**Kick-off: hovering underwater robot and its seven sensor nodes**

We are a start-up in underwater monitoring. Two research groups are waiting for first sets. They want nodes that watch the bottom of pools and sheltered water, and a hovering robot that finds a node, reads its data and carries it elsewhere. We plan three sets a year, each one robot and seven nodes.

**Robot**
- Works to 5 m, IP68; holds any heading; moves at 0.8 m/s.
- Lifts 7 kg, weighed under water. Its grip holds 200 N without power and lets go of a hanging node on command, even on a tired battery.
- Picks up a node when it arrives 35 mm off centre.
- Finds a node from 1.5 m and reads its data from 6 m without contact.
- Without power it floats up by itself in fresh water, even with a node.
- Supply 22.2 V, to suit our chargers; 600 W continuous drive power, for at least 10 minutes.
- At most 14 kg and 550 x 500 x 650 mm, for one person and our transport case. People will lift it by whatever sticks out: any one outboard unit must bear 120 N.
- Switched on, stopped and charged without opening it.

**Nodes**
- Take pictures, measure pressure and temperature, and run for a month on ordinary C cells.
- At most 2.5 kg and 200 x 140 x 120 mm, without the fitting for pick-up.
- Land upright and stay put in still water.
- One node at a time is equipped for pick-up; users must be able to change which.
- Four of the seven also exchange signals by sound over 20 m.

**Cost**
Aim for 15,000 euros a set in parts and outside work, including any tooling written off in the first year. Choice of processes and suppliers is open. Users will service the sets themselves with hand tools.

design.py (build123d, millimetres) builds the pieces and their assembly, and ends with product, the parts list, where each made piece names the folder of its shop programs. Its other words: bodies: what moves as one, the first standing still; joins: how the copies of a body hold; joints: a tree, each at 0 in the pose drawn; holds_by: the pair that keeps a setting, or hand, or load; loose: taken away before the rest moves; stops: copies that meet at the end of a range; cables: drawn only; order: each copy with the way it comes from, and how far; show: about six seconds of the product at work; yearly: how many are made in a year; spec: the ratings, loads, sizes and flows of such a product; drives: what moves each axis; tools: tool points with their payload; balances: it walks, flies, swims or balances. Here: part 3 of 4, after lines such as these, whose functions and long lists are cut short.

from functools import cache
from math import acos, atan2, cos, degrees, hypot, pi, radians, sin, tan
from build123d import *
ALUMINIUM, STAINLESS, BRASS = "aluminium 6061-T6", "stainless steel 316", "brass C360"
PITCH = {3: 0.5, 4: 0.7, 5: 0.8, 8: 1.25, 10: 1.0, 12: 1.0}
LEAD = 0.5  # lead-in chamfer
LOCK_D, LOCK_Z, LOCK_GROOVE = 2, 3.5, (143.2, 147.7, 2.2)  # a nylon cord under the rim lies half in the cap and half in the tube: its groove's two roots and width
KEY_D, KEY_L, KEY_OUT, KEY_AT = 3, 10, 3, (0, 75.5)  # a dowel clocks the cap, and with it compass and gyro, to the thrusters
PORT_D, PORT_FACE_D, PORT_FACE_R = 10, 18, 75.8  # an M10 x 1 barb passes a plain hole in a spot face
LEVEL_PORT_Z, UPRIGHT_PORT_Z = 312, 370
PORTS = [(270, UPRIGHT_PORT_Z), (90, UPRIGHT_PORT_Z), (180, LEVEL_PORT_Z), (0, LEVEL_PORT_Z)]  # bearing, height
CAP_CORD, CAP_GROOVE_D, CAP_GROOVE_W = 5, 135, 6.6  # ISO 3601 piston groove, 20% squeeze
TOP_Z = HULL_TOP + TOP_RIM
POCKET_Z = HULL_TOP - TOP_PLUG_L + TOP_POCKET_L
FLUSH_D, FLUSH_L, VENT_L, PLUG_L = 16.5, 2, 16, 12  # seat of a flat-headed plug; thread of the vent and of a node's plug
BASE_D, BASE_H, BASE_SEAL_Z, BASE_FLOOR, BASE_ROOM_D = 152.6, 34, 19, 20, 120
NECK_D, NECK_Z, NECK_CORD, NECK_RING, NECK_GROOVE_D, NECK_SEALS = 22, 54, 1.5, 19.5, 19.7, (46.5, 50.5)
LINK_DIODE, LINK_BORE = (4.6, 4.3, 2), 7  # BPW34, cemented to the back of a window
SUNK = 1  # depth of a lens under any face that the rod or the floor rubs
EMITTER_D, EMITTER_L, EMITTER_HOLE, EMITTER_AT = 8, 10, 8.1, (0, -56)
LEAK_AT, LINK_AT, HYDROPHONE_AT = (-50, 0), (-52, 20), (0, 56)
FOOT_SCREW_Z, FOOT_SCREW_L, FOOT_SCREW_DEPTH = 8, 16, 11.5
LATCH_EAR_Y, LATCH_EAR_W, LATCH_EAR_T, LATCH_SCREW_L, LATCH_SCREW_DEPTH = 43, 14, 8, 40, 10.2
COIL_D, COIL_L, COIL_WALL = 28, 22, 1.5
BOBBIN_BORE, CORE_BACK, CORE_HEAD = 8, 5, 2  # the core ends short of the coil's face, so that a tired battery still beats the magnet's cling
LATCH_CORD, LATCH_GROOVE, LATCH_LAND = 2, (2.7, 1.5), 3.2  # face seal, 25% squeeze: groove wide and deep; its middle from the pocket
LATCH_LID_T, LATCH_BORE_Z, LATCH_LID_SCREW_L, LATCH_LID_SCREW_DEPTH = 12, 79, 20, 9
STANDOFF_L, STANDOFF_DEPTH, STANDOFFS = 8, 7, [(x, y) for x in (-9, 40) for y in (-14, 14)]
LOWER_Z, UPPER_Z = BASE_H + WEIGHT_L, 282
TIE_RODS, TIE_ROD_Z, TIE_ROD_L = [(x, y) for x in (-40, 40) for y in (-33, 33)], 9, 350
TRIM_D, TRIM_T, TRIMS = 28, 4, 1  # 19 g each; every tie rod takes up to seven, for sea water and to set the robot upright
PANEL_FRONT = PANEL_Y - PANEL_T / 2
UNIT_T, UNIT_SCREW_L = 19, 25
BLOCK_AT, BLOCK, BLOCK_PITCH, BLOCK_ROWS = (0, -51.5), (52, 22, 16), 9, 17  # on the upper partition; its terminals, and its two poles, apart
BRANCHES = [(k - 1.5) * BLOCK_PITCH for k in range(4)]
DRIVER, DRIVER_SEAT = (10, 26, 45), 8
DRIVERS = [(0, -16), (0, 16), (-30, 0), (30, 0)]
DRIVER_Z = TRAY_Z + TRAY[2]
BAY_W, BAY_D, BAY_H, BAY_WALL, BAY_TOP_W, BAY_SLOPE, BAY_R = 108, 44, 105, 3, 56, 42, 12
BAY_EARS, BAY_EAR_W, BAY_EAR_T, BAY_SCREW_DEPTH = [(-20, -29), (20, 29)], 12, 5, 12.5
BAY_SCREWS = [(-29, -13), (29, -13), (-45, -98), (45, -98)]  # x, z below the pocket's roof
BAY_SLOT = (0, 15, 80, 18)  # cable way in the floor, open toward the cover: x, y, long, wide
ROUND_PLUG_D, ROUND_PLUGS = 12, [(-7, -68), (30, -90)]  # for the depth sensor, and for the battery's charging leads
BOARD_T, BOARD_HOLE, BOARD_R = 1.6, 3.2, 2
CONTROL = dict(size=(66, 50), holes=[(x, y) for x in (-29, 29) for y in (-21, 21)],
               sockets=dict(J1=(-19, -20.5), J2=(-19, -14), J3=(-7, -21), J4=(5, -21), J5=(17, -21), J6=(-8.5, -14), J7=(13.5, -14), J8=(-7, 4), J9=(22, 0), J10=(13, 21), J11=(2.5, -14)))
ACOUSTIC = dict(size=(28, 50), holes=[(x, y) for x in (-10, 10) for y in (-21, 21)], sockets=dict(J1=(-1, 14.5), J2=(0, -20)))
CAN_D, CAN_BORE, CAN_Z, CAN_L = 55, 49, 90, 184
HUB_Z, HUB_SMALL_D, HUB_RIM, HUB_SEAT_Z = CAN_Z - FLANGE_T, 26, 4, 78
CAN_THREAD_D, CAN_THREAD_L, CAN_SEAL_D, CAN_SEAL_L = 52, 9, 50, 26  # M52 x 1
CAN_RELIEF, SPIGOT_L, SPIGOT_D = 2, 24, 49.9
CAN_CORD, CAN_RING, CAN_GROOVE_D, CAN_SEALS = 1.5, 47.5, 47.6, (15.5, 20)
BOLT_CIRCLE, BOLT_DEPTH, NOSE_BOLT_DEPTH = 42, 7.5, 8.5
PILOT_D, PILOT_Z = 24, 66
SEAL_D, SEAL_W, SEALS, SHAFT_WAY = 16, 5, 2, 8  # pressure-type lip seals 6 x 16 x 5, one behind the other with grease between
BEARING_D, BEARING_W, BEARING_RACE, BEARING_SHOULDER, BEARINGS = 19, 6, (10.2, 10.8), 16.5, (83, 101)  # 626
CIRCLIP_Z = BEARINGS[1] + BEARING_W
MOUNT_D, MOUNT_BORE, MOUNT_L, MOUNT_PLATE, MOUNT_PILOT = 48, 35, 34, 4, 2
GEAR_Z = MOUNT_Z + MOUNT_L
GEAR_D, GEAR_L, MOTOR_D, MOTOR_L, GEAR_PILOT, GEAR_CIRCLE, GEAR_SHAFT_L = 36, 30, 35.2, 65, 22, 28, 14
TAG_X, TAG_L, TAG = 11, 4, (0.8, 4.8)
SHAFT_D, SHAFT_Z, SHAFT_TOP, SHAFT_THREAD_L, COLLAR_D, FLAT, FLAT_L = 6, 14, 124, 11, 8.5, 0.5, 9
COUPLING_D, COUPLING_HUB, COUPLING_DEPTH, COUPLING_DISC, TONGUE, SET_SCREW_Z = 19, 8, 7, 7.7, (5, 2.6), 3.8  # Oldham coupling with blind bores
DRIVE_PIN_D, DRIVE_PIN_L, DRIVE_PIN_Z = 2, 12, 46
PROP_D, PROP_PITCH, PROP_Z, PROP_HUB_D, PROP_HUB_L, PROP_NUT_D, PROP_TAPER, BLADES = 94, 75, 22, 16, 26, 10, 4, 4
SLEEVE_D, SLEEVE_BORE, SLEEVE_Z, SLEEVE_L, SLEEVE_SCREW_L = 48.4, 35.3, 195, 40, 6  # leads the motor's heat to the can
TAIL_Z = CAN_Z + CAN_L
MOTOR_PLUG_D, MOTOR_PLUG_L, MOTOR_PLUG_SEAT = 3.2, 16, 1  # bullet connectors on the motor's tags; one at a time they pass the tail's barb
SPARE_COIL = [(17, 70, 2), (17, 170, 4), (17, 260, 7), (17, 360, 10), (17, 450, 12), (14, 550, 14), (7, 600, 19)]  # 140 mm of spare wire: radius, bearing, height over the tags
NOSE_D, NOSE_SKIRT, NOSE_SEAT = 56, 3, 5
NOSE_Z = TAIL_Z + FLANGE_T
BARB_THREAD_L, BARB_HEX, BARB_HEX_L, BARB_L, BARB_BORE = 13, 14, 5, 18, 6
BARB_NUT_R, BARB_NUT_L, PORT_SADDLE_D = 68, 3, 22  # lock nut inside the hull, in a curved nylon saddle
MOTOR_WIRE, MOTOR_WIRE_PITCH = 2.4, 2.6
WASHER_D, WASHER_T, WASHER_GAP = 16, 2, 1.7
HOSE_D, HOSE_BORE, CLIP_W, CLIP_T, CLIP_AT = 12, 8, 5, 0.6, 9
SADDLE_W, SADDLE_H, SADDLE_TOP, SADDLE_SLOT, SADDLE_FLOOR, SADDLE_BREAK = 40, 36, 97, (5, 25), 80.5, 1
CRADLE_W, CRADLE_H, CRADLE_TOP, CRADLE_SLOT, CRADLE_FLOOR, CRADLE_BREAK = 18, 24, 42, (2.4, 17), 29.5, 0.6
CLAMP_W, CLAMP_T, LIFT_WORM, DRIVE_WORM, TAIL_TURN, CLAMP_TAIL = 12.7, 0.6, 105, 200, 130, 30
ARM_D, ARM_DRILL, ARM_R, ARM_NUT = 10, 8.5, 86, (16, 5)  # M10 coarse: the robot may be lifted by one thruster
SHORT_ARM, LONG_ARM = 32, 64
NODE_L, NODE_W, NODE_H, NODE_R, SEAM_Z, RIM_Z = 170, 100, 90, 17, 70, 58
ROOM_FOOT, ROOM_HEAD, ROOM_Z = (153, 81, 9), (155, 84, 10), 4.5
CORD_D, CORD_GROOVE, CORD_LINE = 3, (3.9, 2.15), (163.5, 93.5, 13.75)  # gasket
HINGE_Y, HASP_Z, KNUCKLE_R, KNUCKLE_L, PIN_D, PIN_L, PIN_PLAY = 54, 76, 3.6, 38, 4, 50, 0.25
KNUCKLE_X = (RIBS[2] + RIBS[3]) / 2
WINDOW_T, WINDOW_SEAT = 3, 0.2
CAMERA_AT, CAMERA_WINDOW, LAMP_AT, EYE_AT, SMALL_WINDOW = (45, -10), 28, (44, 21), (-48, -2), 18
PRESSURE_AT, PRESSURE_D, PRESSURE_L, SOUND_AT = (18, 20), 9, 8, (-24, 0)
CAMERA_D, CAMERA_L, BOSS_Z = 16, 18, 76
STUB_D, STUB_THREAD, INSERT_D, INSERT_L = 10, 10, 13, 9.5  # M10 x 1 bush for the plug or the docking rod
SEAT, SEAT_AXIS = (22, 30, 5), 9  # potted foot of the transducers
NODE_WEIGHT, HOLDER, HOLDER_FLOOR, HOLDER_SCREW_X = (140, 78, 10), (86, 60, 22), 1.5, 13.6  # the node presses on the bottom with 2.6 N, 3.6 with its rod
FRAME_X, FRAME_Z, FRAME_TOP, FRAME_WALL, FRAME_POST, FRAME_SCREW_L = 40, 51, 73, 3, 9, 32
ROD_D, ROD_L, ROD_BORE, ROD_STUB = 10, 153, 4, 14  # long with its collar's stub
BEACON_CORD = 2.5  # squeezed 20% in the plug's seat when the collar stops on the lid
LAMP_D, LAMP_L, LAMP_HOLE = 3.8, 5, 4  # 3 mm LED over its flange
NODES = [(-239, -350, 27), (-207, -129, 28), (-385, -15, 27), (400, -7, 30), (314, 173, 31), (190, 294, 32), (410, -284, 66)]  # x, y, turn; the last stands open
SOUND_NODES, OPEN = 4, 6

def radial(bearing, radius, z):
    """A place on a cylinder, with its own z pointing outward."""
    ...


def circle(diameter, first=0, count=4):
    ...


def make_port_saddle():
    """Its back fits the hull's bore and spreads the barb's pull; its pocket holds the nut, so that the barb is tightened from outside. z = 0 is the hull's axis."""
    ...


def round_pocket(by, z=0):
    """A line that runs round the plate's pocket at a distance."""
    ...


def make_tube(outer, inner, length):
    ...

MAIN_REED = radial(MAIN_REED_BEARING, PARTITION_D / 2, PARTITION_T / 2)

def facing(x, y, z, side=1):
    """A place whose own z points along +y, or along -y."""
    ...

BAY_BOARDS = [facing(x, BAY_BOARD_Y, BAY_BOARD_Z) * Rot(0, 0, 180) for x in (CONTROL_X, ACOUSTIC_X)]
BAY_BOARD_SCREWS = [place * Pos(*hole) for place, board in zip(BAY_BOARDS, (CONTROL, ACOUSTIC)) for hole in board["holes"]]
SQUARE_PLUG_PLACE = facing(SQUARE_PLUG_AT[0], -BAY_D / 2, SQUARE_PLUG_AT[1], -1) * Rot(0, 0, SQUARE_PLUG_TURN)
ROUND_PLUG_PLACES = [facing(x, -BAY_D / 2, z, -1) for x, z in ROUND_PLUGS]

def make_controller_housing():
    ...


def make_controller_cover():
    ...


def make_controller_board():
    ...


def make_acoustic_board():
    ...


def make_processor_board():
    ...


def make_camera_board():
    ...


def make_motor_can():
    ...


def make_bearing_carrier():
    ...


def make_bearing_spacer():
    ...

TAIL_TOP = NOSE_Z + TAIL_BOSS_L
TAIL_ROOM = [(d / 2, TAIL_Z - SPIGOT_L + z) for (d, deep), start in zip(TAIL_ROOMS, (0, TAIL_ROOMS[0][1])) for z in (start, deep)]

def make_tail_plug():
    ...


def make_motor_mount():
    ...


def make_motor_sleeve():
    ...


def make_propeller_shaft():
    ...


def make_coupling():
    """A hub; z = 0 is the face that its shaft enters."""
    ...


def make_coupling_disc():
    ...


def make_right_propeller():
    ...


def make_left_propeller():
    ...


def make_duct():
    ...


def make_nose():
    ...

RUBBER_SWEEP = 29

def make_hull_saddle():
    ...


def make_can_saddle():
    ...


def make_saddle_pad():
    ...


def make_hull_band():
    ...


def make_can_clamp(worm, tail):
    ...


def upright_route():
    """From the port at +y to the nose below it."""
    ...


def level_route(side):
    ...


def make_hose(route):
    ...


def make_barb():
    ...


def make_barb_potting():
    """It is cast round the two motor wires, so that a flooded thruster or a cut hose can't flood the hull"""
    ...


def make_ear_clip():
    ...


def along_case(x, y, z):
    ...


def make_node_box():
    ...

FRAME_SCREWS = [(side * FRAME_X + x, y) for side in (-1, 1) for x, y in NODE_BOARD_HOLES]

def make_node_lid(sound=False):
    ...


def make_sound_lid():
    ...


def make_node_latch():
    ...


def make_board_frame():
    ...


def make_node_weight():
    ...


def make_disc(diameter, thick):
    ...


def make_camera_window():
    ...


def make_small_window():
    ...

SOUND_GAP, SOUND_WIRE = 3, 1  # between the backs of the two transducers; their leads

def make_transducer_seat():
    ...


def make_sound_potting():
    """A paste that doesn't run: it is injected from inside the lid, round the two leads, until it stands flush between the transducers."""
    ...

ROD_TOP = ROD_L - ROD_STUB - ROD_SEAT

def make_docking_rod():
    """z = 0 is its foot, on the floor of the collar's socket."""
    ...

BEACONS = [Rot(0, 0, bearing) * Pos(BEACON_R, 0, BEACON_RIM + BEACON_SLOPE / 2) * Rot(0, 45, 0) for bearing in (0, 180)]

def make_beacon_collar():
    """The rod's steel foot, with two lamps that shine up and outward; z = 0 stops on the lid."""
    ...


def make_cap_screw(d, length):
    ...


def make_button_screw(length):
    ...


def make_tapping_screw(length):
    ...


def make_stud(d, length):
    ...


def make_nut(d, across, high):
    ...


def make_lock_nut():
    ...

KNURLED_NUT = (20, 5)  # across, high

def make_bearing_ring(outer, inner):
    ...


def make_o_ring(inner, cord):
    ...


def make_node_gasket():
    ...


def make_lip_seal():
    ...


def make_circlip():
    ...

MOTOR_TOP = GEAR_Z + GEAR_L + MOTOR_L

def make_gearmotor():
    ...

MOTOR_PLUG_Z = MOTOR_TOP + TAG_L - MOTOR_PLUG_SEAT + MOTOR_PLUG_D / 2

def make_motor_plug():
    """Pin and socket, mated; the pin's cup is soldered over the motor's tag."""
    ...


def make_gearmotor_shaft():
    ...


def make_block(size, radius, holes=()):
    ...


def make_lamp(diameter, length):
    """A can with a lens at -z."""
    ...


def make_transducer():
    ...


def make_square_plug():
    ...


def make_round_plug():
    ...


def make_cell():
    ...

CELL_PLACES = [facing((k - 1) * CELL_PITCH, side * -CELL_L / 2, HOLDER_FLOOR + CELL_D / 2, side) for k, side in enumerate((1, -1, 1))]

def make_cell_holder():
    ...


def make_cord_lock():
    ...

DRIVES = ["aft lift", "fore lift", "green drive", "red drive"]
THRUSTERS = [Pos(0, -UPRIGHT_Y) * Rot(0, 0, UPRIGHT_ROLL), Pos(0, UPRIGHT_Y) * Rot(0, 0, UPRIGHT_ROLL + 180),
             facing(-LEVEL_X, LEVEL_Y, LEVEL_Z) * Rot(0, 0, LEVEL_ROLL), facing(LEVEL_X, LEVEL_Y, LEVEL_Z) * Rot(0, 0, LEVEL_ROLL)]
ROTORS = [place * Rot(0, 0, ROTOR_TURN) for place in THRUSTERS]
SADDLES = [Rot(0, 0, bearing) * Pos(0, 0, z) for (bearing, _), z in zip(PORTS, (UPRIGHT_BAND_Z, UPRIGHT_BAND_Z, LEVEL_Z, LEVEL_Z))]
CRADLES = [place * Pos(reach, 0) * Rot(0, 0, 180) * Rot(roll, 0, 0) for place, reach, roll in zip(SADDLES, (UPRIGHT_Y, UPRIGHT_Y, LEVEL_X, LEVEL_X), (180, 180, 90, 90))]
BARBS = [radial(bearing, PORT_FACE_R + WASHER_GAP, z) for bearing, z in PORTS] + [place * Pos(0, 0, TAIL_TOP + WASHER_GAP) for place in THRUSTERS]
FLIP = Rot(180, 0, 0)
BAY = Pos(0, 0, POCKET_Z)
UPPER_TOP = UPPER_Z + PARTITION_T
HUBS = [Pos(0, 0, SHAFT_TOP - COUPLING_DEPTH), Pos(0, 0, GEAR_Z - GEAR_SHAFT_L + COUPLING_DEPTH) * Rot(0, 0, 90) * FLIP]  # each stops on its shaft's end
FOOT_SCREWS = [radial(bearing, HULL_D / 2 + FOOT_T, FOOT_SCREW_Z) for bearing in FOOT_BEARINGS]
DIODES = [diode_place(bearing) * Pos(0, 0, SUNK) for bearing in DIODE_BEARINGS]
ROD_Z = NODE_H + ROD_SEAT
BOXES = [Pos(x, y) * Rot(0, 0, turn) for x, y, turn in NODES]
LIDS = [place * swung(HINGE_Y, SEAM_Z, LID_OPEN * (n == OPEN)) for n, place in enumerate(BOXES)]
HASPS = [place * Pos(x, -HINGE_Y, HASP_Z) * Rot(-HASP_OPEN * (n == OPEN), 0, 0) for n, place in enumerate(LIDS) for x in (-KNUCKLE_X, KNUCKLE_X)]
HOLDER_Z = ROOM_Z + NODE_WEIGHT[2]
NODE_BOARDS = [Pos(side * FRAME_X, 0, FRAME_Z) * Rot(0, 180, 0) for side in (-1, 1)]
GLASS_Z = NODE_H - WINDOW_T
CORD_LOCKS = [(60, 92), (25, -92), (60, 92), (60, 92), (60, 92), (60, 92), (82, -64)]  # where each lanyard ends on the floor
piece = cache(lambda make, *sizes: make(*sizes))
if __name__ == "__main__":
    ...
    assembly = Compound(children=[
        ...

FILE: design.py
        *[Pos(*at, DRIVER_Z) * piece(make_block, DRIVER, 2) for at in DRIVERS],  # Motor driver
        BAY * make_controller_housing(),  # Controller housing-1
        BAY * make_controller_cover(),  # Controller cover-1
        *[BAY * Pos(*at, -BAY_EAR_T) * FLIP * piece(make_cap_screw, 4, 16) for at in BAY_EARS],  # Housing screw
        BAY * BAY_BOARDS[0] * make_controller_board(),  # Controller board-1
        BAY * BAY_BOARDS[1] * make_acoustic_board(),  # Acoustic board-1
        *[BAY * place * Pos(0, 0, BOARD_T) * piece(make_tapping_screw, 9.5) for place in BAY_BOARD_SCREWS],  # Short tapping screw
        *[BAY * facing(x, BAY_D / 2, z) * piece(make_tapping_screw, 9.5) for x, z in BAY_SCREWS],  # Short tapping screw
        BAY * SQUARE_PLUG_PLACE * make_square_plug(),  # Square plug-1
        *[BAY * place * piece(make_round_plug) for place in ROUND_PLUG_PLACES],  # Round plug
        *[BAY * place * Pos(0, 0, -BAY_WALL) * FLIP * piece(make_nut, ROUND_PLUG_D, 14, 3) for place in ROUND_PLUG_PLACES],  # Plug nut
        *[place * Rot(0, 0, -RUBBER_SWEEP / 2) * Pos(0, 0, -SADDLE_H / 2) * piece(make_saddle_pad) for place in SADDLES],  # Saddle pad
        *[place * piece(make_hull_saddle) for place in SADDLES],  # Hull saddle
        *[place * piece(make_hull_band) for place in SADDLES[1::2]],  # Hull band
        *[place * radial(0, ARM_R + SHORT_ARM, 0) * piece(make_stud, ARM_D, SHORT_ARM) for place in SADDLES[:2]],  # Short arm
        *[place * radial(0, ARM_R + LONG_ARM, 0) * piece(make_stud, ARM_D, LONG_ARM) for place in SADDLES[2:]],  # Long arm
        *[place * radial(0, SADDLE_TOP, 0) * piece(make_nut, ARM_D, *ARM_NUT) for place in SADDLES],  # Arm nut
        *[place * radial(0, CRADLE_TOP, 0) * piece(make_nut, ARM_D, *ARM_NUT) for place in CRADLES],  # Arm nut
        *[place * piece(make_can_saddle) for place in CRADLES],  # Can saddle
        *[place * piece(make_can_clamp, LIFT_WORM, 0) for place in CRADLES[:2]],  # Lift clamp
        *[place * piece(make_can_clamp, DRIVE_WORM, CLAMP_TAIL) for place in CRADLES[2:]],  # Drive clamp
        *[place * piece(make_motor_can) for place in THRUSTERS],  # Motor can
        *[place * piece(make_bearing_carrier) for place in THRUSTERS],  # Bearing carrier
        *[place * piece(make_tail_plug) for place in THRUSTERS],  # Tail plug
        *[place * Pos(0, 0, z) * piece(make_o_ring, CAN_RING, CAN_CORD) for place in THRUSTERS for z in (*[CAN_Z + s for s in CAN_SEALS], *[TAIL_Z - s for s in CAN_SEALS])],  # Can O-ring
        *[place * Pos(0, 0, PILOT_Z + 1 + k * SEAL_W) * piece(make_lip_seal) for place in THRUSTERS for k in range(SEALS)],  # Lip seal
        *[place * Pos(0, 0, z) * piece(make_bearing_ring, BEARING_D, BEARING_RACE[1]) for place in THRUSTERS for z in BEARINGS],  # Bearing outer ring
        *[place * Pos(0, 0, z) * piece(make_bearing_ring, BEARING_RACE[0], SHAFT_D) for place in ROTORS for z in BEARINGS],  # Bearing inner ring
        *[place * Pos(0, 0, BEARINGS[0] + BEARING_W) * piece(make_bearing_spacer) for place in THRUSTERS],  # Bearing spacer
        *[place * Pos(0, 0, CIRCLIP_Z + 0.05) * piece(make_circlip) for place in THRUSTERS],  # Circlip
        *[place * piece(make_propeller_shaft) for place in ROTORS],  # Propeller shaft
        *[place * hub * piece(make_coupling) for place in ROTORS for hub in HUBS],  # Coupling
        *[place * HUBS[0] * Pos(0, 0, COUPLING_HUB) * piece(make_coupling_disc) for place in ROTORS],  # Coupling disc
        *[place * hub * radial(0, SHAFT_D / 2 - FLAT + 5, SET_SCREW_Z) * piece(make_stud, 4, 5) for place in ROTORS for hub in HUBS],  # Set screw
        *[place * piece(make_motor_mount) for place in THRUSTERS],  # Motor mount
        *[place * Pos(*at, GEAR_Z) * piece(make_cap_screw, 3, 40) for place in THRUSTERS for at in circle(BOLT_CIRCLE)],  # Mount screw
        *[place * piece(make_gearmotor) for place in THRUSTERS],  # Gearmotor
        *[place * Pos(x, 0, MOTOR_PLUG_Z) * piece(make_motor_plug) for place in THRUSTERS for x in (-TAG_X, TAG_X)],  # Motor plug
        *[place * Rot(0, 0, 90) * piece(make_gearmotor_shaft) for place in ROTORS],  # Gearmotor shaft
        *[place * Pos(*at, GEAR_Z - MOUNT_PLATE) * FLIP * piece(make_cap_screw, 3, 8) for place in THRUSTERS for at in circle(GEAR_CIRCLE, 45)],  # Gearhead screw
        *[place * Pos(0, 0, SLEEVE_Z) * piece(make_motor_sleeve) for place in THRUSTERS],  # Motor sleeve
        *[place * radial(0, MOTOR_D / 2 + SLEEVE_SCREW_L, SLEEVE_Z + SLEEVE_L / 2) * piece(make_stud, 4, SLEEVE_SCREW_L) for place in THRUSTERS],  # Sleeve screw
        *[place * piece(make_duct) for place in THRUSTERS[:2]],  # Yellow duct
        THRUSTERS[2] * piece(make_duct),  # Green duct-1
        THRUSTERS[3] * piece(make_duct),  # Red duct-1
        *[place * Pos(*at, HUB_SEAT_Z) * FLIP * piece(make_cap_screw, 3, 12) for place in THRUSTERS for at in circle(BOLT_CIRCLE, 45)],  # Duct screw
        *[place * Pos(0, 0, NOSE_Z) * piece(make_nose) for place in THRUSTERS],  # Nose
        *[place * Pos(*at, NOSE_Z + NOSE_SEAT) * piece(make_cap_screw, 3, 12) for place in THRUSTERS for at in circle(BOLT_CIRCLE, 45)],  # Nose screw
        *[place * radial(0, -DRIVE_PIN_L / 2, DRIVE_PIN_Z) * piece(make_disc, DRIVE_PIN_D, DRIVE_PIN_L) for place in ROTORS],  # Drive pin
        *[place * Pos(0, 0, PROP_Z) * piece(make_right_propeller) for place in ROTORS[0::2]],  # Right propeller
        *[place * Pos(0, 0, PROP_Z) * piece(make_left_propeller) for place in ROTORS[1::2]],  # Left propeller
        *[place * Pos(0, 0, PROP_Z) * FLIP * piece(make_lock_nut) for place in ROTORS],  # Propeller nut
        *[place * Pos(0, 0, -(WASHER_T + WASHER_GAP) / 2) * piece(make_tube, WASHER_D, PORT_D, WASHER_T) for place in BARBS],  # Sealing washer
        *[place * piece(make_barb) for place in BARBS],  # Hose barb
        *[place * piece(make_barb_potting) for place in BARBS[:4]],  # Barb potting
        *[radial(bearing, 0, z) * piece(make_port_saddle) for bearing, z in PORTS],  # Port saddle
        *[radial(bearing, BARB_NUT_R - BARB_NUT_L, z) * piece(make_nut, PORT_D, BARB_HEX, BARB_NUT_L) for bearing, z in PORTS],  # Barb nut
        *[place * Pos(0, 0, BARB_HEX_L + CLIP_AT) * piece(make_ear_clip) for place in BARBS],  # Hose clip
        *[Rot(0, 0, turn) * piece(make_hose, upright_route()) for turn in (180, 0)],  # Lift hose
        Location() * make_hose(level_route(-1)),  # Green hose-1
        Location() * make_hose(level_route(1)),  # Red hose-1
        *[place * piece(make_node_box) for place in BOXES],  # Node box
        *[place * piece(make_sound_lid) for place in LIDS[:SOUND_NODES]],  # Sound lid
        *[place * piece(make_node_lid) for place in LIDS[SOUND_NODES:]],  # Node lid
        *[place * Pos(0, 0, BOSS_Z) * piece(make_tube, INSERT_D, STUB_D, INSERT_L) for place in LIDS],  # Lid insert
        *[place * Pos(0, 0, SEAM_Z + CORD_GROOVE[1] - CORD_D / 2) * piece(make_node_gasket) for place in LIDS],  # Node gasket
        *[place * piece(make_node_latch) for place in HASPS],  # Node latch
        *[place * along_case(x - PIN_L / 2, HINGE_Y, SEAM_Z) * piece(make_disc, PIN_D, PIN_L) for place in BOXES for x in (-KNUCKLE_X, KNUCKLE_X)],  # Hinge pin
        *[place * along_case(x - PIN_L / 2, -HINGE_Y, HASP_Z) * piece(make_disc, PIN_D, PIN_L) for place in LIDS for x in (-KNUCKLE_X, KNUCKLE_X)],  # Latch pin
        *[place * Pos(0, 0, ROOM_Z) * piece(make_node_weight) for place in BOXES],  # Node weight
        *[place * Pos(0, 0, HOLDER_Z) * piece(make_cell_holder) for place in BOXES],  # Cell holder
        *[place * Pos(x, 0, HOLDER_Z + HOLDER_FLOOR) * piece(make_button_screw, 6) for place in BOXES for x in (-HOLDER_SCREW_X, HOLDER_SCREW_X)],  # Holder screw
        *[place * Pos(0, 0, HOLDER_Z) * at * piece(make_cell) for place in BOXES for at in CELL_PLACES],  # Cell
        *[place * Pos(x, 0, FRAME_Z) * piece(make_board_frame) for place in LIDS for x in (-FRAME_X, FRAME_X)],  # Board frame
        *[place * NODE_BOARDS[0] * piece(make_processor_board) for place in LIDS],  # Processor board
        *[place * NODE_BOARDS[1] * piece(make_camera_board) for place in LIDS],  # Camera board
        *[place * Pos(*at, FRAME_Z - BOARD_T) * FLIP * piece(make_tapping_screw, FRAME_SCREW_L) for place in LIDS for at in FRAME_SCREWS],  # Long tapping screw
        *[place * Pos(*CAMERA_AT, GLASS_Z) * piece(make_camera_window) for place in LIDS],  # Camera window
        *[place * Pos(*at, GLASS_Z) * piece(make_small_window) for place in LIDS for at in (LAMP_AT, EYE_AT)],  # Small window
        Pos(*LINK_AT, SUNK) * piece(make_small_window),  # Small window-15
        Pos(*EMITTER_AT, SUNK) * piece(make_small_window),  # Small window-16
        *[place * Pos(*CAMERA_AT, GLASS_Z - LEAD) * FLIP * piece(make_lamp, CAMERA_D, CAMERA_L) for place in LIDS],  # Camera
        *[place * Pos(*LAMP_AT, GLASS_Z - LEAD) * FLIP * piece(make_lamp, EMITTER_D, EMITTER_L) for place in LIDS],  # Green emitter
        *[place * Pos(*EYE_AT, GLASS_Z) * FLIP * piece(make_block, LINK_DIODE, 0.2) for place in LIDS],  # Link diode
        Pos(*LINK_AT, SUNK + WINDOW_T) * piece(make_block, LINK_DIODE, 0.2),  # Link diode-8
        *[place * Pos(*PRESSURE_AT, NODE_H - PRESSURE_L) * piece(make_disc, PRESSURE_D, PRESSURE_L + 1) for place in LIDS],  # Pressure sensor
        *[place * Pos(*SOUND_AT, NODE_H) * piece(make_transducer_seat) for place in LIDS[:SOUND_NODES]],  # Transducer seat
        *[place * facing(SOUND_AT[0], side * SOUND_GAP / 2, NODE_H + SEAT_AXIS, side) * piece(make_transducer) for place in LIDS[:SOUND_NODES] for side in (-1, 1)],  # Transducer
        *[place * Pos(*SOUND_AT, NODE_H) * piece(make_sound_potting) for place in LIDS[:SOUND_NODES]],  # Sound potting
        *[place * Pos(*at) * piece(make_cord_lock) for place, at in zip(BOXES, CORD_LOCKS)],  # Cord lock
        LIDS[OPEN] * Pos(0, 0, NODE_H) * make_beacon_collar(),  # Beacon collar-1
        LIDS[OPEN] * Pos(0, 0, NODE_H - FLUSH_L / 2) * make_o_ring(STUB_D, BEACON_CORD),  # Rod O-ring-1
        LIDS[OPEN] * Pos(0, 0, ROD_Z) * make_docking_rod(),  # Docking rod-1
        LIDS[OPEN] * Pos(0, 0, ROD_Z + ROD_TOP - SUNK) * FLIP * piece(make_lamp, LAMP_D, LAMP_L),  # Tip lamp-1
        *[LIDS[OPEN] * Pos(0, 0, NODE_H) * place * FLIP * piece(make_lamp, LAMP_D, LAMP_L) for place in BEACONS],  # Beacon lamp
    ])


# ---- The product

X, Y, Z = Vector(1, 0, 0), Vector(0, 1, 0), Vector(0, 0, 1)
HERE = Location()


def spot(place, *at):
    return (place * Pos(*at)).position


def heading(place, direction):
    return spot(place, *Vector(direction)) - place.position


def some(name, count, first=0):
    return [f"{name}-{first + k + 1}" for k in range(count)]


def its(name, n, each=1, first=0):
    """The copies of a piece that belong to the n-th thruster or node."""
    return some(name, each, first + n * each)


def made(name, material, finish, folder=None, **more):
    return {name: {"folder": folder or name.lower().replace(" ", "_"), "material": material, "finish": finish, **more}}


def bought(name, what, finish="stainless steel", **more):
    return {name: {"bought": what, "finish": finish, **more}}


def thread(male, d, pitch, start, end, at=(0, 0)):
    return {"male": male, "d": d, "pitch": pitch, "from": [*at, start], "to": [*at, end]}


YELLOW, NODE_YELLOW, WHITE, BLACK = "#f0dc14 plastic", "#d6f028 paint", "#f2f1ea plastic", "black plastic"
GEARMOTOR = "DC motor 24 V 150 W, 36 mm, with planetary gearhead 3.7:1, 2400 rpm"
PROPELLER = f"cast brass boat propeller {PROP_D} x {PROP_PITCH}, four blades, bore {SHAFT_D} with drive slot, "
KNURLED_PIN = f"hinge pin {PIN_D} x {PIN_L} with one knurled end, stainless"
REED = "latching reed switch 0.5 A, worked by a magnet through the hull"
HOSE = dict(finish="clear", material="TPU", tube=HOSE_D)
RUBBER = dict(finish="black rubber", material="rubber NBR")
PIECES = [
    made("Hull tube", "acrylic", "clear"),
    made("Bottom cap", "ABS", "#dfe2e0 plastic", threads=[thread(False, 5, PITCH[5], BASE_FLOOR, TIE_ROD_Z, at) for at in TIE_RODS]),
    made("Top cap", "ABS", WHITE),
    made("Foot band", STAINLESS, "stainless steel"),
    made("Port saddle", "PA12", "#50585c plastic"),
    made("Magnet cradle", "PA12", WHITE),
    made("Latch pillar", ALUMINIUM, "aluminium"),
    made("Latch housing", "ABS", WHITE),
    made("Latch core", "mild steel S235", "zinc steel"),
    made("Latch plate", STAINLESS, "stainless steel"),
    made("Slide washer", "PTFE", WHITE),
    made("Latch lid", "ABS", WHITE),
    made("Optical board", "FR4", "green plastic"),
    made("Trim weight", BRASS, "brass"),
    made("Trim disc", STAINLESS, "stainless steel"),
    made("Lower partition", "ABS", WHITE),
    made("Upper partition", "ABS", WHITE),
    made("Rack spacer", ALUMINIUM, "aluminium"),
    made("Power panel", "acrylic", "clear"),
    made("Battery pad", "foam", "black foam"),
    made("Battery liner", "foam", "black foam"),
    made("Driver tray", "PA12", "#e0385c plastic"),
    made("Controller housing", "PA12", "#0c4fa8 plastic"),
    made("Controller cover", "PA12", "#0c4fa8 plastic"),
    made("Controller board", "FR4", "green plastic"),
    made("Acoustic board", "FR4", "green plastic"),
    made("Saddle pad", "rubber EPDM", "black rubber"),
    made("Hull saddle", ALUMINIUM, "aluminium"),
    made("Can saddle", ALUMINIUM, "aluminium"),
    made("Motor can", ALUMINIUM, "aluminium", threads=[thread(False, CAN_THREAD_D, 1, z, z + way * CAN_THREAD_L) for z, way in ((CAN_Z, 1), (TAIL_Z, -1))]),
    made("Bearing carrier", ALUMINIUM, "aluminium", threads=[thread(True, CAN_THREAD_D, 1, CAN_Z + CAN_RELIEF, CAN_Z + CAN_THREAD_L - 1.5)]),
    made("Tail plug", "acetal (POM)", "#c8ccd0 plastic", threads=[thread(True, CAN_THREAD_D, 1, TAIL_Z - CAN_RELIEF, TAIL_Z - CAN_THREAD_L + 1.5)]),
    made("Bearing spacer", ALUMINIUM, "aluminium"),
    made("Motor mount", ALUMINIUM, "aluminium"),
    made("Motor sleeve", ALUMINIUM, "aluminium"),
    made("Propeller shaft", STAINLESS, "stainless steel"),
    made("Yellow duct", "PA12", YELLOW, "duct"),
    made("Green duct", "PA12", "#1fb850 plastic", "duct"),
    made("Red duct", "PA12", "#f0383c plastic", "duct"),
    made("Nose", "PA12", YELLOW),
    made("Node box", "PA12", NODE_YELLOW),
    made("Node lid", "PA12", NODE_YELLOW),
    made("Sound lid", "PA12", NODE_YELLOW),
    made("Node latch", "PA12", NODE_YELLOW),
    made("Node weight", "mild steel S235", "zinc steel"),
    made("Board frame", "PA12", WHITE),
    made("Processor board", "FR4", "#b01c34 plastic"),
    made("Camera board", "FR4", "green plastic"),
    made("Camera window", "acrylic", "clear"),
    made("Small window", "acrylic", "clear"),
    made("Transducer seat", "resin", "#dfe6b0 plastic"),
    made("Beacon collar", STAINLESS, "stainless steel", threads=[thread(True, STUB_D, PITCH[STUB_D], -ROD_STUB, STUB_THREAD - ROD_STUB)]),
    made("Docking rod", STAINLESS, "stainless steel"),
    bought("Cap O-ring", f"ORING {CAP_GROOVE_D}x{CAP_CORD}", **RUBBER),
    bought("Neck O-ring", f"ORING {NECK_RING}x{NECK_CORD}", **RUBBER),
    bought("Can O-ring", f"ORING {CAN_RING}x{CAN_CORD}", **RUBBER),
    bought("Latch O-ring", f"O-ring {round_pocket(LATCH_LAND).wire().length / pi - LATCH_CORD:.0f} x {LATCH_CORD}, NBR 70 Shore A", **RUBBER),
    bought("Rod O-ring", f"ORING {STUB_D}x{BEACON_CORD}", **RUBBER),
    bought("Node gasket", "O-ring 153 x 3, soft EPDM 30 Shore A", "#c8d860 rubber", material="rubber EPDM"),
    bought("Sealing washer", "sealing washer 10 x 16 x 2, NBR", **RUBBER),
    bought("Lip seal", "pressure-type rotary shaft seal 6 x 16 x 5, FKM with stainless spring, 5 bar at 3000 rpm", "black rubber", material="rubber FKM"),
    bought("Barb potting", "epoxy potting resin, 1 ml", BLACK, material="resin"),
    bought("Sound potting", "thixotropic polyurethane potting paste, 1 ml", BLACK, material="resin"),
    bought("Coupling", f"Oldham coupling hub {COUPLING_D}, blind bore {SHAFT_D}, 1.7 N m", "aluminium", material=ALUMINIUM,
           threads=[{"male": False, "d": 4, "pitch": PITCH[4], "from": [COUPLING_D / 2, 0, SET_SCREW_Z], "to": [SHAFT_D / 2, 0, SET_SCREW_Z]}]),
    bought("Coupling disc", f"Oldham torque disc {COUPLING_D}, 1.7 N m", BLACK, material="acetal (POM)"),
    bought("Foot screw", f"ISO7380 M3x{FOOT_SCREW_L}"),
    bought("Holder screw", "ISO7380 M3x6"),
    bought("Latch screw", f"ISO4762 M4x{LATCH_SCREW_L}"),
    bought("Housing screw", "ISO4762 M4x16"),
    bought("Latch lid screw", f"ISO4762 M3x{LATCH_LID_SCREW_L}"),
    bought("Board screw", "ISO4762 M3x6"),
    bought("Unit screw", f"ISO4762 M3x{UNIT_SCREW_L}"),
    bought("Mount screw", "ISO4762 M3x40"),
    bought("Gearhead screw", "ISO4762 M3x8"),
    bought("Duct screw", "ISO4762 M3x12"),
    bought("Nose screw", "ISO4762 M3x12"),
    bought("Socket screw", "ISO4762 M3x12"),
    bought("Set screw", "ISO4026 M4x5"),
    bought("Sleeve screw", f"ISO4026 M4x{SLEEVE_SCREW_L}"),
    bought("Short tapping screw", "TAPPING 2.9x9.5"),
    bought("Long tapping screw", f"TAPPING 2.9x{FRAME_SCREW_L}"),
    bought("Tie rod", f"ROD M5x{TIE_ROD_L}"),
    bought("Short arm", f"ROD M{ARM_D}x{SHORT_ARM}"),
    bought("Long arm", f"ROD M{ARM_D}x{LONG_ARM}"),
    bought("Rack washer", "ISO7089 M5"),
    bought("Rack nut", "ISO7040 M5"),
    bought("Trim nut", "DIN 467 knurled nut M5, stainless", material=STAINLESS, threads=[thread(False, 5, PITCH[5], 0, KNURLED_NUT[1])]),
    bought("Arm nut", f"ISO4035 M{ARM_D}"),
    bought("Propeller nut", "ISO7040 M5"),
    bought("Drive pin", f"ISO2338 {DRIVE_PIN_D}x{DRIVE_PIN_L}"),
    bought("Cap key", f"ISO2338 {KEY_D}x{KEY_L}"),
    bought("Locking cord", f"nylon locking cord {LOCK_D} x 460", "#e8e8e0 plastic", material="PA6", flexible=True),
    bought("Hinge pin", KNURLED_PIN, material=STAINLESS),
    bought("Latch pin", KNURLED_PIN, material=STAINLESS),
    bought("Bearing outer ring", "BEARING 626"),
    bought("Bearing inner ring", "BEARING 626"),
    bought("Circlip", "DIN 472 circlip 19 x 1", material="stainless spring steel 301", flexible=True),
    bought("Standoff", "hexagon standoff M3 x 8, male and female", "brass", material=BRASS, threads=[thread(True, 3, 0.5, 0, -6), thread(False, 3, 0.5, STANDOFF_L, STANDOFF_L - 6)]),
    bought("Lid insert", "knurled threaded insert M10 x 1 x 9.5 for bonding, brass", "brass", material=BRASS, threads=[thread(False, STUB_D, PITCH[STUB_D], 0, INSERT_L)]),
    bought("Hull band", "worm-drive band clamp 150-180 x 19, stainless", material=STAINLESS, flexible=True),
    bought("Lift clamp", "worm-drive hose clamp 40-63 x 12.7, stainless", material=STAINLESS, flexible=True),
    bought("Drive clamp", "worm-drive hose clamp 46-70 x 12.7, stainless", material=STAINLESS, flexible=True),
    bought("Hose clip", "ear clamp 13.3, stainless", material=STAINLESS, flexible=True),
    bought("Hose barb", "hose barb M10 x 1 for 8 mm hose, stainless", material=STAINLESS, threads=[thread(True, PORT_D, 1, 0, -BARB_THREAD_L)]),
    bought("Barb nut", "thin lock nut M10 x 1 x 3, stainless", material=STAINLESS, threads=[thread(False, PORT_D, 1, 0, BARB_NUT_L)]),
    bought("Lift hose", f"clear polyurethane hose 8 x 12, {upright_route().length:.0f} long", **HOSE),
    bought("Green hose", f"clear polyurethane hose 8 x 12, {level_route(1).length:.0f} long", **HOSE),
    bought("Red hose", f"clear polyurethane hose 8 x 12, {level_route(1).length:.0f} long", **HOSE),
    bought("Screw plug", "sealing screw plug M10 x 1 with captive O-ring", "#50585c plastic", material="PA6", threads=[thread(True, STUB_D, PITCH[STUB_D], 0, -PLUG_L)]),

    bought("Vent plug", "vent plug M8 for leak tests under vacuum, with relief valve 0.3 bar and captive O-ring", "#50585c plastic", material="PA6", threads=[thread(True, 8, PITCH[8], 0, -VENT_L)]),
    bought("Charging socket", "sealed bulkhead socket M12 x 1, 6-way, IP68, with cap and O-ring", BLACK, grams=12, threads=[thread(True, 12, 1, 0, POCKET_Z - TOP_Z)]),
    bought("Depth sensor", "pressure sensor 0-2 bar, 3.3 V, I2C, M10 x 1 bulkhead with O-ring", grams=14, threads=[thread(True, 10, 1, 0, POCKET_Z - TOP_Z)]),
    bought("Pressure sensor", "gel-filled pressure and temperature sensor 0-14 bar, 3.3 V", "#8a7a40 plastic", grams=2),
    bought("Transducer", "sealed ultrasonic transducer 16 mm, 40 kHz", BLACK, grams=4),
    bought("Photodiode", "PIN photodiode SFH 203 P, flat 5 mm package, half angle 75 degrees", "clear", grams=0.3),
    bought("Link diode", "PIN photodiode BPW34, 7.5 mm2, half angle 65 degrees", "clear", grams=0.1),
    bought("Green emitter", "green LED emitter with 30 degree lens, 3.3 V 0.7 W", "#cfe8d0 plastic", grams=1),
    bought("Tip lamp", "green LED 3 mm, 2.2 V 20 mA", "#9fe0a0 plastic", grams=0.1),
    bought("Beacon lamp", "InGaN green LED 3 mm, 90 degrees, 2 cd at 20 mA, 3.1 V 30 mA", "#9fe0a0 plastic", grams=0.1),
    bought("Camera", "colour camera module 16 mm, 255 x 143, 3.3 V", BLACK, grams=8),
    bought("Leak probe", "leak probe with two contacts", "#3050a0 plastic", grams=1),
    bought("Latch coil", f"electromagnet coil {COIL_D} x {COIL_L} on a bobbin of bore {BOBBIN_BORE}, 890 turns, 7.4 ohm, 22 V 3 A, for pulses of 1 s at 3% duty", "copper", grams=66),
    bought("Latch magnet", "neodymium block magnet N42 20 x 18 x 15, epoxy coated", BLACK, grams=41),
    bought("Battery", "lithium polymer battery pack 6S 22.2 V 6.4 Ah 15C with protection board, balancer, thermistor, 10 AWG leads, and sockets for on-off and fused charging", "#d8305a plastic", grams=1100),
    bought("Battery plug", "XT90 anti-spark plug, 45 A, 90 A at peak", YELLOW, material="PA6", grams=10),
    bought("Battery socket", "XT90 panel socket, 45 A, 90 A at peak", YELLOW, material="PA6", grams=12),
    bought("Branch fuse", "mini blade fuse 15 A 32 V", "#3070d0 plastic", grams=0.5),
    bought("Main fuse", "two-way fuse holder with a 70 A and a 5 A fuse, 32 V, wired from below", "#e4e6e4 plastic", grams=30),
    bought("Power sensor", "Hall current sensor 100 A with voltage divider, 3.3 V outputs", "#e4e6e4 plastic", grams=20),
    bought("Drive relay", "MOSFET solid-state relay 60 V 100 A DC, 1 milliohm, 3-32 V input", "#a8a09c plastic", grams=60),
    bought("Converter", "DC-DC converter 18-36 V to 12 V 1.5 A, with loop-through input terminals", "#857c94 plastic", grams=30),
    bought("Terminal block", "fused distribution terminal block 100 A, fed from below, with four ways for mini blade fuses and a negative bus", "#c8c4c4 plastic", grams=45),
    bought("Stop switch", REED, "#909090 plastic", grams=1),
    bought("Main switch", REED, "#909090 plastic", grams=1),
    bought("Motor driver", "reversing brushed motor driver 24 V 15 A, with screw terminals", BLACK, grams=28),
    bought("Square plug", "panel connector 8-way with its plug, snap-in", WHITE, grams=8),
    bought("Round plug", "circular panel connector M12 x 1, 4-way, with its plug", grams=12, threads=[thread(True, ROUND_PLUG_D, 1, 0, -BAY_WALL - 3)]),
    bought("Plug nut", "panel nut M12 x 1", "brass", material=BRASS, threads=[thread(False, ROUND_PLUG_D, 1, 0, 3)]),
    bought("Gearmotor", GEARMOTOR, "zinc steel", grams=350, threads=[thread(False, 3, 0.5, GEAR_Z, GEAR_Z + 6, at) for at in circle(GEAR_CIRCLE, 45)]),
    bought("Gearmotor shaft", GEARMOTOR, grams=7),
    bought("Motor plug", "2 mm gold bullet connector 20 A, pin and socket, sleeved", BLACK, material=BRASS, grams=0.6),
    bought("Right propeller", PROPELLER + "right-handed", "brass", material="brass CC754S"),
    bought("Left propeller", PROPELLER + "left-handed", "brass", material="brass CC754S"),
    bought("Cell", "alkaline cell LR14 (C) 1.5 V", "#30302c paint", grams=66),
    bought("Cell holder", "holder for three C cells in series, 4.5 V, with spring contacts", "#e84818 plastic", material="PP", grams=30),
    bought("Cord lock", "cord lock for 3 mm cord", BLACK, grams=2),
]

DUCTS = ["Yellow duct-1", "Yellow duct-2", "Green duct-1", "Red duct-1"]
PROPELLERS = ["Right propeller-1", "Left propeller-1", "Right propeller-2", "Left propeller-2"]
HOSES = ["Lift hose-1", "Lift hose-2", "Green hose-1", "Red hose-1"]
ARMS = some("Short arm", 2) + some("Long arm", 2)
CLAMPS = some("Lift clamp", 2) + some("Drive clamp", 2)
LID_NAMES = some("Sound lid", SOUND_NODES) + some("Node lid", len(NODES) - SOUND_NODES)
ROD_PARTS = ["Docking rod-1", "Rod O-ring-1", "Beacon collar-1", "Tip lamp-1", *some("Beacon lamp", 2)]


def rotor_parts(n):
    pairs = [copy for name in ("Coupling", "Set screw", "Bearing inner ring") for copy in its(name, n, 2)]
    return [PROPELLERS[n], *pairs, *[f"{name}-{n + 1}" for name in ("Propeller shaft", "Coupling disc", "Gearmotor shaft", "Drive pin", "Propeller nut")]]


def box_parts(n):
    return [*its("Node box", n), *its("Hinge pin", n, 2), *its("Node weight", n), *its("Cell holder", n), *its("Holder screw", n, 2), *its("Cell", n, 3)]


def potted_in_lid(n):
    return [*its("Camera", n), *its("Green emitter", n, first=1), *its("Pressure sensor", n)]


def glazing(n):
    return [*its("Camera window", n), *its("Small window", n, 2)]


def sound_parts(n):
    return [*its("Transducer seat", n), *its("Transducer", n, 2, 1), *its("Sound potting", n)] if n < SOUND_NODES else []


def lid_parts(n):
    return [LID_NAMES[n], *its("Lid insert", n), *its("Node gasket", n), *its("Latch pin", n, 2), *its("Board frame", n, 2), *its("Processor board", n), *its("Camera board", n), *its("Long tapping screw", n, 8),
            *potted_in_lid(n), *glazing(n), *its("Link diode", n), *sound_parts(n), *(ROD_PARTS if n == OPEN else its("Screw plug", n))]


def thruster_joins(n):
    one = lambda name: f"{name}-{n + 1}"
    band = f"Hull band-{n // 2 + 1}"
    joins = [[ring, one("Propeller shaft"), "press"] for ring in its("Bearing inner ring", n, 2)]  # a light press up to the collar
    joins += [[ring, one("Bearing carrier"), "press"] for ring in its("Bearing outer ring", n, 2)]  # a push fit, shut in by shoulder, spacer and circlip
    joins += [[one("Drive pin"), one("Propeller shaft"), "press"]]  # tapped into a reamed hole, and kept there by the ends of the propeller's slot
    joins += [[seal, one("Bearing carrier"), "press"] for seal in its("Lip seal", n, SEALS)] + [[plug, one("Gearmotor"), "solder"] for plug in its("Motor plug", n, 2)]
    joins += [[one("Circlip"), one("Bearing carrier"), "snap"], [one("Barb potting"), one("Hose barb"), "glue"],
              [one("Saddle pad"), one("Hull saddle"), "glue"], [band, one("Hull saddle"), "clamp"], [CLAMPS[n], one("Can saddle"), "clamp"], [CLAMPS[n], one("Motor can"), "clamp"]]
    for end in (n + 1, n + 5):
        joins += [[HOSES[n], f"Hose barb-{end}", "press"], [f"Hose clip-{end}", HOSES[n], "crimp"]]  # the hose is stretched over the barb's ridge
    return joins


def node_joins(n):
    box, lid = f"Node box-{n + 1}", LID_NAMES[n]
    joins = [[pin, box, "press"] for pin in its("Hinge pin", n, 2)] + [[pin, lid, "press"] for pin in its("Latch pin", n, 2)]
    joins += [[part, lid, "glue"] for part in potted_in_lid(n) + glazing(n) + sound_parts(n)[:1]] + [[part, f"Transducer seat-{n + 1}", "glue"] for part in sound_parts(n)[1:]]
    joins += [[f"Node gasket-{n + 1}", lid, "glue"]]  # four dabs keep it in its groove while the lid is open
    joins += [[f"Node weight-{n + 1}", box, "glue"], [f"Lid insert-{n + 1}", lid, "glue"], *[[cell, f"Cell holder-{n + 1}", "snap"] for cell in its("Cell", n, 3)]]
    joins += [[f"Link diode-{n + 1}", glazing(n)[-1], "glue"]]
    joins += [[potting, lid, "glue"] for potting in sound_parts(n)[3:]]
    if n == OPEN:
        return joins + [["Docking rod-1", "Beacon collar-1", "weld"], ["Tip lamp-1", "Docking rod-1", "glue"], *[[lamp, "Beacon collar-1", "glue"] for lamp in some("Beacon lamp", 2)]]
    return joins + [[latch, box, "snap"] for latch in its("Node latch", n, 2)]


JOINS = [
    *[[part, "Bottom cap-1", "glue"] for part in (*some("Photodiode", 4), "Green emitter-1", "Transducer-1", *some("Small window", 2, 14), "Leak probe-1")], ["Link diode-8", "Small window-15", "glue"],
    ["Photodiode-5", "Latch lid-1", "glue"], ["Latch coil-1", "Latch housing-1", "glue"], ["Latch magnet-1", "Magnet cradle-1", "glue"], ["Magnet cradle-1", "Latch plate-1", "glue"],
    ["Latch core-1", "Latch coil-1", "glue"],  # the epoxy also fills the bobbin's mouth flush, and backs the thin wall where the plate stops
    *[[part, "Upper partition-1", "glue"] for part in ("Stop switch-1", "Main switch-1", "Battery liner-2")], ["Battery liner-1", "Lower partition-1", "glue"],
    ["Battery pad-1", "Driver tray-1", "glue"], ["Square plug-1", "Controller housing-1", "snap"],
    *[[driver, "Driver tray-1", "glue"] for driver in some("Motor driver", 4)],  # each stands in its socket on a dab of silicone, and pulls out
    ["Cap key-1", "Top cap-1", "press"], ["Battery plug-1", "Battery socket-1", "press"], *[[fuse, "Terminal block-1", "press"] for fuse in some("Branch fuse", 4)],  # plug and fuses sit in sprung contacts
    *[[band, "Hull tube-1", "clamp"] for band in some("Hull band", 2)],
    *[join for n in range(4) for join in thruster_joins(n)], *[join for n in range(len(NODES)) for join in node_joins(n)],
]


def put(copies, direction=None, travel=None, place=HERE, **more):
    step = {"put": [copies] if isinstance(copies, str) else copies, **more}
    return step if direction is None else {**step, "from": heading(place, direction), "travel": travel}


def group(name, steps, direction, travel, place=HERE):
    return [{"group": name, "steps": steps}, put("@" + name, direction, travel, place)]


def thruster_steps(n):
    """The carrier's thread and every screw that goes into metal get medium thread locker; the motor's sleeve gets heat paste inside and out."""
    place, rotor, one = THRUSTERS[n], ROTORS[n], lambda name: f"{name}-{n + 1}"
    inner, outer, rings = its("Bearing inner ring", n, 2), its("Bearing outer ring", n, 2), its("Can O-ring", n, 4)
    spindle = [put(one("Propeller shaft")), put([inner[0], outer[0]], -Z, 85, place), put(one("Bearing spacer"), Z, 45, place), put([inner[1], outer[1]], Z, 30, place)]
    hubs, screws = its("Coupling", n, 2), its("Set screw", n, 2)
    motor = [put([one("Gearmotor"), one("Gearmotor shaft")]), put(its("Motor plug", n, 2), Z, 10, place), put(hubs[1], -Z, 15, place), put(screws[1], X, 15, rotor * HUBS[1]),
             put(one("Motor mount"), -Z, 40, place), put(its("Gearhead screw", n, 4), -Z, 45, place)]
    return [
        put(one("Bearing carrier")), put(rings[:2], Z, 15, place),
        *group(f"spindle {n + 1}", spindle, Z, 110, place), put(one("Circlip"), Z, 25, place),
        *[put(seal, -Z, 70, place) for seal in its("Lip seal", n, SEALS)[::-1]],  # over a fitting sleeve, which covers the shaft's thread and cross hole
        put(one("Drive pin"), X, 14, rotor), put(hubs[0], Z, 15, place), put(screws[0], X, 15, rotor), put(one("Coupling disc"), Z, 10, place),
        *group(f"motor {n + 1}", motor, Z, 35, place), put(its("Mount screw", n, 4), Z, 145, place),
        put(one("Motor sleeve"), Z, 60, place), put(one("Sleeve screw"), X, 15, place), put(one("Motor can"), Z, 170, place),
        put(DUCTS[n], -Z, 90, place), put(its("Duct screw", n, 4), -Z, 95, place),
        put(PROPELLERS[n], -Z, 55, place), put(one("Propeller nut"), -Z, 30, place),
    ]


def port_steps(n):
    """The barb is potted on the bench, upright on a putty dam with both wires through it, and tried at 2 bar. It goes into the empty tube, and is turned until its washer is 15% thinner."""
    port, one = BARBS[n], lambda name: f"{name}-{n + 1}"
    return [
        *group(f"penetrator {n + 1}", [put(one("Hose barb")), put(one("Barb potting"), in_place="poured"), put(one("Sealing washer"), -Z, 15, port)], Z, 20, port),
        put(one("Port saddle"), path=[heading(port, -Z * 8), Z * 240]), put(one("Barb nut"), path=[heading(port, -Z * 8), Z * 240]),
    ]


def mount_steps(n):
    saddle, place, one = SADDLES[n], THRUSTERS[n], lambda name: f"{name}-{n + 1}"
    tail = [put(one("Tail plug")), put(its("Can O-ring", n, 4)[2:], -Z, 15, place), put(f"Sealing washer-{n + 5}", Z, 10, place), put(f"Hose barb-{n + 5}", Z, 20, place)]
    return [
        put(ARMS[n], X, 20, saddle), put(one("Arm nut"), X, 60, saddle), put(f"Arm nut-{n + 5}", X, 20, saddle), put(one("Can saddle"), X, 20, saddle),
        *group(DRIVES[n] + " thruster", thruster_steps(n), X, 60, saddle), put(CLAMPS[n], in_place="threaded"),
        *group(f"tail {n + 1}", tail, Z, 30, place),  # hose, nose and tail ride on the wires while these are plugged to the motor; the tail then turns round them
        put(one("Nose"), Z, 50, place), put(its("Nose screw", n, 4), Z, 35, place),
        put(HOSES[n], in_place="threaded"),  # slid over the motor's wires, bent by hand and pushed onto both barbs
        put([one("Hose clip"), f"Hose clip-{n + 5}"], along=HOSES[n]),  # they ride on the hose from before it is pushed on, and are pinched last
    ]


def node_steps(n):
    box, lid = BOXES[n], LIDS[n]
    pins = lambda name, place: [put(pin, X * side, 75, place) for pin, side in zip(its(name, n, 2), (-1, 1))]
    steps = [put(LID_NAMES[n]), put(potted_in_lid(n), Z, 25, lid), put(glazing(n), Z, 10, lid), put([*its("Node gasket", n), *its("Lid insert", n), *its("Link diode", n)], -Z, 25, lid)]
    if n == OPEN:
        rod = [put("Beacon collar-1"), put("Docking rod-1", Z, 10, lid), put("Tip lamp-1", Z, 10, lid), put("Rod O-ring-1", -Z, 20, lid)]
        rod += [put(lamp, Z, 10, lid * place) for lamp, place in zip(some("Beacon lamp", 2), BEACONS)]
        steps += group("rod", rod, Z, 30, lid)
    else:
        steps.append(put(its("Screw plug", n), Z, 15, lid))
    if n < SOUND_NODES:
        steps += [put(sound_parts(n)[0], Z, 10, lid), put(sound_parts(n)[1:3], Z, 15, lid), put(sound_parts(n)[3], in_place="poured")]
    steps += [put(its("Board frame", n, 2), -Z, 15, lid), put([*its("Processor board", n), *its("Camera board", n)], -Z, 10, lid), put(its("Long tapping screw", n, 8), -Z, 40, lid)]
    return [
        put(its("Node box", n)), put(its("Node weight", n), Z, 75), put(its("Cell holder", n), Z, 65), put(its("Holder screw", n, 2), Z, 65), put(its("Cell", n, 3), Z, 60),
        *group(f"lid {n + 1}", steps, Z, 50), *pins("Hinge pin", box), put(its("Node latch", n, 2), -Y, 15, lid), *pins("Latch pin", lid), put(its("Cord lock", n), Z, 10),
    ]


PANEL_STEPS = [put("Power panel-1"), put(["Drive relay-1", "Power sensor-1", "Converter-1"], -Y, 10), put(some("Unit screw", 6), -Y, 30)]
UPPER_STEPS = [put("Upper partition-1"), put("Battery liner-2", Z, 15), put("Stop switch-1", Z, 15), put("Main switch-1", Z, 15, MAIN_REED),
               put(["Terminal block-1", "Main fuse-1", "Battery socket-1"], Z, 20), put(some("Unit screw", 4, 6) + some("Socket screw", 2), Z, 30), put(some("Branch fuse", 4), Z, 10)]
BAY_STEPS = [put("Controller housing-1"), put(["Square plug-1", *some("Round plug", 2)], -Y, 15), put(some("Plug nut", 2), Y, 40), put(["Controller board-1", "Acoustic board-1"], Y, 35), put(some("Short tapping screw", 8), Y, 45),
             put("Controller cover-1", Y, 10), put(some("Short tapping screw", 4, 8), Y, 15)]
HEAD_STEPS = [put("Top cap-1"), put("Cap key-1", -Z, 35), put("Cap O-ring-2", -Z, 25), put(["Charging socket-1", "Depth sensor-1"], Z, 25), *group("controller", BAY_STEPS, -Z, 30), put(some("Housing screw", 2), -Z, 115)]
ORDER = [
    put("Bottom cap-1"), *[put(f"Photodiode-{k + 1}", Z, 30, place) for k, place in enumerate(DIODES)], put(["Green emitter-1", "Transducer-1"], -Z, 20),
    put(some("Small window", 2, 14), -Z, 20), put(["Link diode-8", "Leak probe-1"], Z, 40),
    put(some("Neck O-ring", 2), Z, 15), put("Cap O-ring-1", Z, 30), put(some("Latch pillar", 2), Z, 25),
    *group("latch housing", [put("Latch housing-1"), *group("electromagnet", [put("Latch coil-1"), put("Latch core-1", X, 20)], X, 20)], Z, 20), put(some("Latch screw", 2), Z, 60),
    put("Slide washer-1", Z, 30), *group("latch slide", [put("Latch plate-1"), *group("magnet", [put("Magnet cradle-1"), put("Latch magnet-1", X, 20)], Z, 15)], Z, 35),
    put("Latch O-ring-1", Z, 10), put("Latch lid-1", Z, 25), put("Photodiode-5", Z, 15),
    put(some("Latch lid screw", 6), Z, 25), put(some("Standoff", 4), Z, 15), put("Optical board-1", Z, 10), put(some("Board screw", 4), Z, 10),
    put(some("Tie rod", 4), Z, 90), put("Trim weight-1", Z, 330), put("Lower partition-1", Z, 220), put("Battery liner-1", Z, 210), put(some("Rack spacer", 4), Z, 210),
    *group("power panel", PANEL_STEPS, Z, 210), *group("upper deck", UPPER_STEPS, Z, 80), put("Battery-1", Z, 210), put("Battery pad-1", Z, 55), put("Driver tray-1", Z, 70),
    put(some("Rack washer", 4), Z, 45), put(some("Rack nut", 4), Z, 45), *[put(its("Trim disc", k, 4), Z, 40) for k in range(TRIMS)], put(some("Trim nut", 4), Z, 35),
    put(some("Motor driver", 4), Z, 15),
    *group("hull", [put("Hull tube-1"), *[step for n in range(4) for step in port_steps(n)]], Z, 370), put("Foot band-1", -Z, 20), *[put(f"Foot screw-{k + 1}", Z, 20, place) for k, place in enumerate(FOOT_SCREWS)],
    *[put(f"{name}-{n + 1}", X, 10, place) for n, place in enumerate(SADDLES) for name in ("Saddle pad", "Hull saddle")], put(some("Hull band", 2), in_place="threaded"),
    *[step for n in range(4) for step in mount_steps(n)],
    put("Battery plug-1", Z, 15),  # by hand from the hull's mouth, once all else is wired
    *group("head", HEAD_STEPS, Z, 120), put("Locking cord-1", in_place="threaded"), put("Vent plug-1", Z, 20),
    *[step for n in range(len(NODES)) for step in group(f"node {n + 1}", node_steps(n), Z, 10)],
]


def wire(d, colour, points, start=None, end=None, body="hull", place=HERE):
    """A cable through the points. Between its ends it runs parallel to the chord of each point's neighbours, unless a point is given as (place, direction)."""
    given = [(Vector(p[0]), Vector(p[1])) if len(tuple(p)) == 2 else (Vector(p), None) for p in points]
    last = len(given) - 1
    through = []
    for k, (at, direction) in enumerate(given):
        direction = direction or (start if k == 0 else end if k == last else None) or given[min(k + 1, last)][0] - given[max(k - 1, 0)][0]
        through.append([body, spot(place, *at), heading(place, Vector(direction).normalized())])
    return {"d": d, "finish": colour + " rubber", "through": through}


def twin(cable, gap=(1, 0, 0), place=HERE):
    """Both cores of a thin cable, side by side."""
    aside = heading(place, Vector(gap).normalized()) * cable["d"] * 0.55
    return [{**cable, "finish": finish, "through": [[body, at + aside * side, direction] for body, at, direction in cable["through"]]} for side, finish in ((1, cable["finish"]), (-1, "black rubber"))]


def arch(start, end, clear=2):
    """Up from one terminal, over, and down onto another."""
    start, end = Vector(start), Vector(end)
    run = Vector(end.X - start.X, end.Y - start.Y)
    level = max(start.Z, end.Z) + clear
    foot = Vector(start.X, start.Y, level)
    return [(start, Z), (foot, Z), (foot + run / 2 + Z * run.length / 2, run), (foot + run, -Z), (end, -Z)]


DRIVER_TOP, BLOCK_TOP, PANEL_MID = DRIVER_Z + DRIVER[2], UPPER_TOP + BLOCK[2], PANEL_FRONT - UNIT_T / 2
THICK_WIRE, SERVICE_WIRE, THIN_WIRE, FINE_WIRE = 5.5, 2, 1.6, 1.1  # the thick one is 10 AWG in silicone


def motor_wire(n, pole):
    """From a driver, out through the hull's barb, along the hose and through the tail plug, and in a loose coil to its plug on the motor."""
    port, thruster, gap = BARBS[n], THRUSTERS[n], pole * MOTOR_WIRE_PITCH / 2
    out, across = heading(port, Z), heading(port, Y)
    turn = Rot(0, 0, 180 * (n == 0))
    route = upright_route() if n < 2 else level_route(2 * n - 5)
    at = lambda radius, z: out * radius + across * gap + Z * z
    if n < 2:
        points = [(at(25, DRIVER_TOP), Z), (at(25, DRIVER_TOP + 14), Z), (at(36, DRIVER_TOP + 26), out), (at(48, UPRIGHT_PORT_Z + 9), out - Z * 1.2), (at(64, UPRIGHT_PORT_Z), out)]
    else:
        points = [(at(30, DRIVER_TOP), Z), (at(44, DRIVER_TOP + 16), out), (at(59, DRIVER_TOP - 2), -Z), (at(56, LEVEL_PORT_Z + 9), -Z), (at(64, LEVEL_PORT_Z), out)]
    steps = round(route.length / 14)
    for k in range(steps + 1):
        ahead = heading(turn, route % (k / steps))
        across = (across - ahead * across.dot(ahead)).normalized()
        points.append((spot(turn, *(route @ (k / steps))) + across * gap, ahead))
    tag = thruster * Rot(0, 0, 180 * (heading(thruster, X).dot(across) * pole < 0))
    side, down = heading(tag, X) * abs(gap), -heading(tag, Z)
    points += [(spot(tag, 0, 0, TAIL_TOP - 10) + (across * gap + side).normalized() * abs(gap), down), (spot(tag, 0, 0, TAIL_ROOM[-1][1] + 4) + side, down)]
    for radius, bearing, rise in SPARE_COIL[::-1]:
        turn, inward = tag * Rot(0, 0, bearing), SPARE_COIL[0][0] - radius
        points.append((spot(turn, radius, 0, MOTOR_TOP + TAG_L + rise), heading(turn, Vector(2 * inward, -16, -2 - 1.5 * inward))))
    points.append((spot(tag, TAG_X, MOTOR_PLUG_L / 2, MOTOR_PLUG_Z), heading(tag, -Y)))
    return wire(MOTOR_WIRE, "#c82848" if pole > 0 else "black", points)


def driver_supply(n, pole):
    x, y = DRIVERS[n]
    terminal = (BLOCK_AT[0] + BRANCHES[(1, 2, 0, 3)[n]], BLOCK_AT[1] - pole * BLOCK_ROWS / 2, BLOCK_TOP)
    return wire(MOTOR_WIRE, "#c82848" if pole > 0 else "black", arch(terminal, (x + 1.5 * pole, y - 9 * (n > 1), DRIVER_TOP)))


def socket(place, board, name, z=BOARD_T):
    return spot(place, *board["sockets"][name], z)


def from_controller(name, x, board=0):
    """Out of a socket on the controller or the acoustic board, and down through the housing's floor at x."""
    at, floor = socket(BAY * BAY_BOARDS[board], (CONTROL, ACOUSTIC)[board], name), POCKET_Z - BAY_H
    y = BAY_SLOT[1] + (at.Z > floor + 20) * 3 - 1
    return [(at, Y), (Vector(at.X, y - 7, at.Z), Y), (Vector((at.X + x) / 2, y, at.Z - 8), Vector(x - at.X, 0, -14)), (Vector(x, y, floor - 2), -Z)]


def slack(radius, start, end):
    """A loose turn under the housing, between two bearings: the top cap lifts clear of the hull with its cables plugged."""
    count, top = round((start - end) / 60), POCKET_Z - BAY_H - 10
    bearings = [radians(start + (end - start) * k / count) for k in range(count + 1)]
    return [(Vector(radius * cos(a), radius * sin(a), top - 10 * k / count + 4 * sin(a + radius)), Vector(sin(a), -cos(a))) for k, a in enumerate(bearings)]


def through(hole, x=0, y=0, way=-Z):
    """Down or up through a hole in the upper partition, so far off its middle."""
    return [((hole[0] + x, hole[1] + y, z), way) for z in (UPPER_TOP, UPPER_Z)[::-round(way.Z)]]
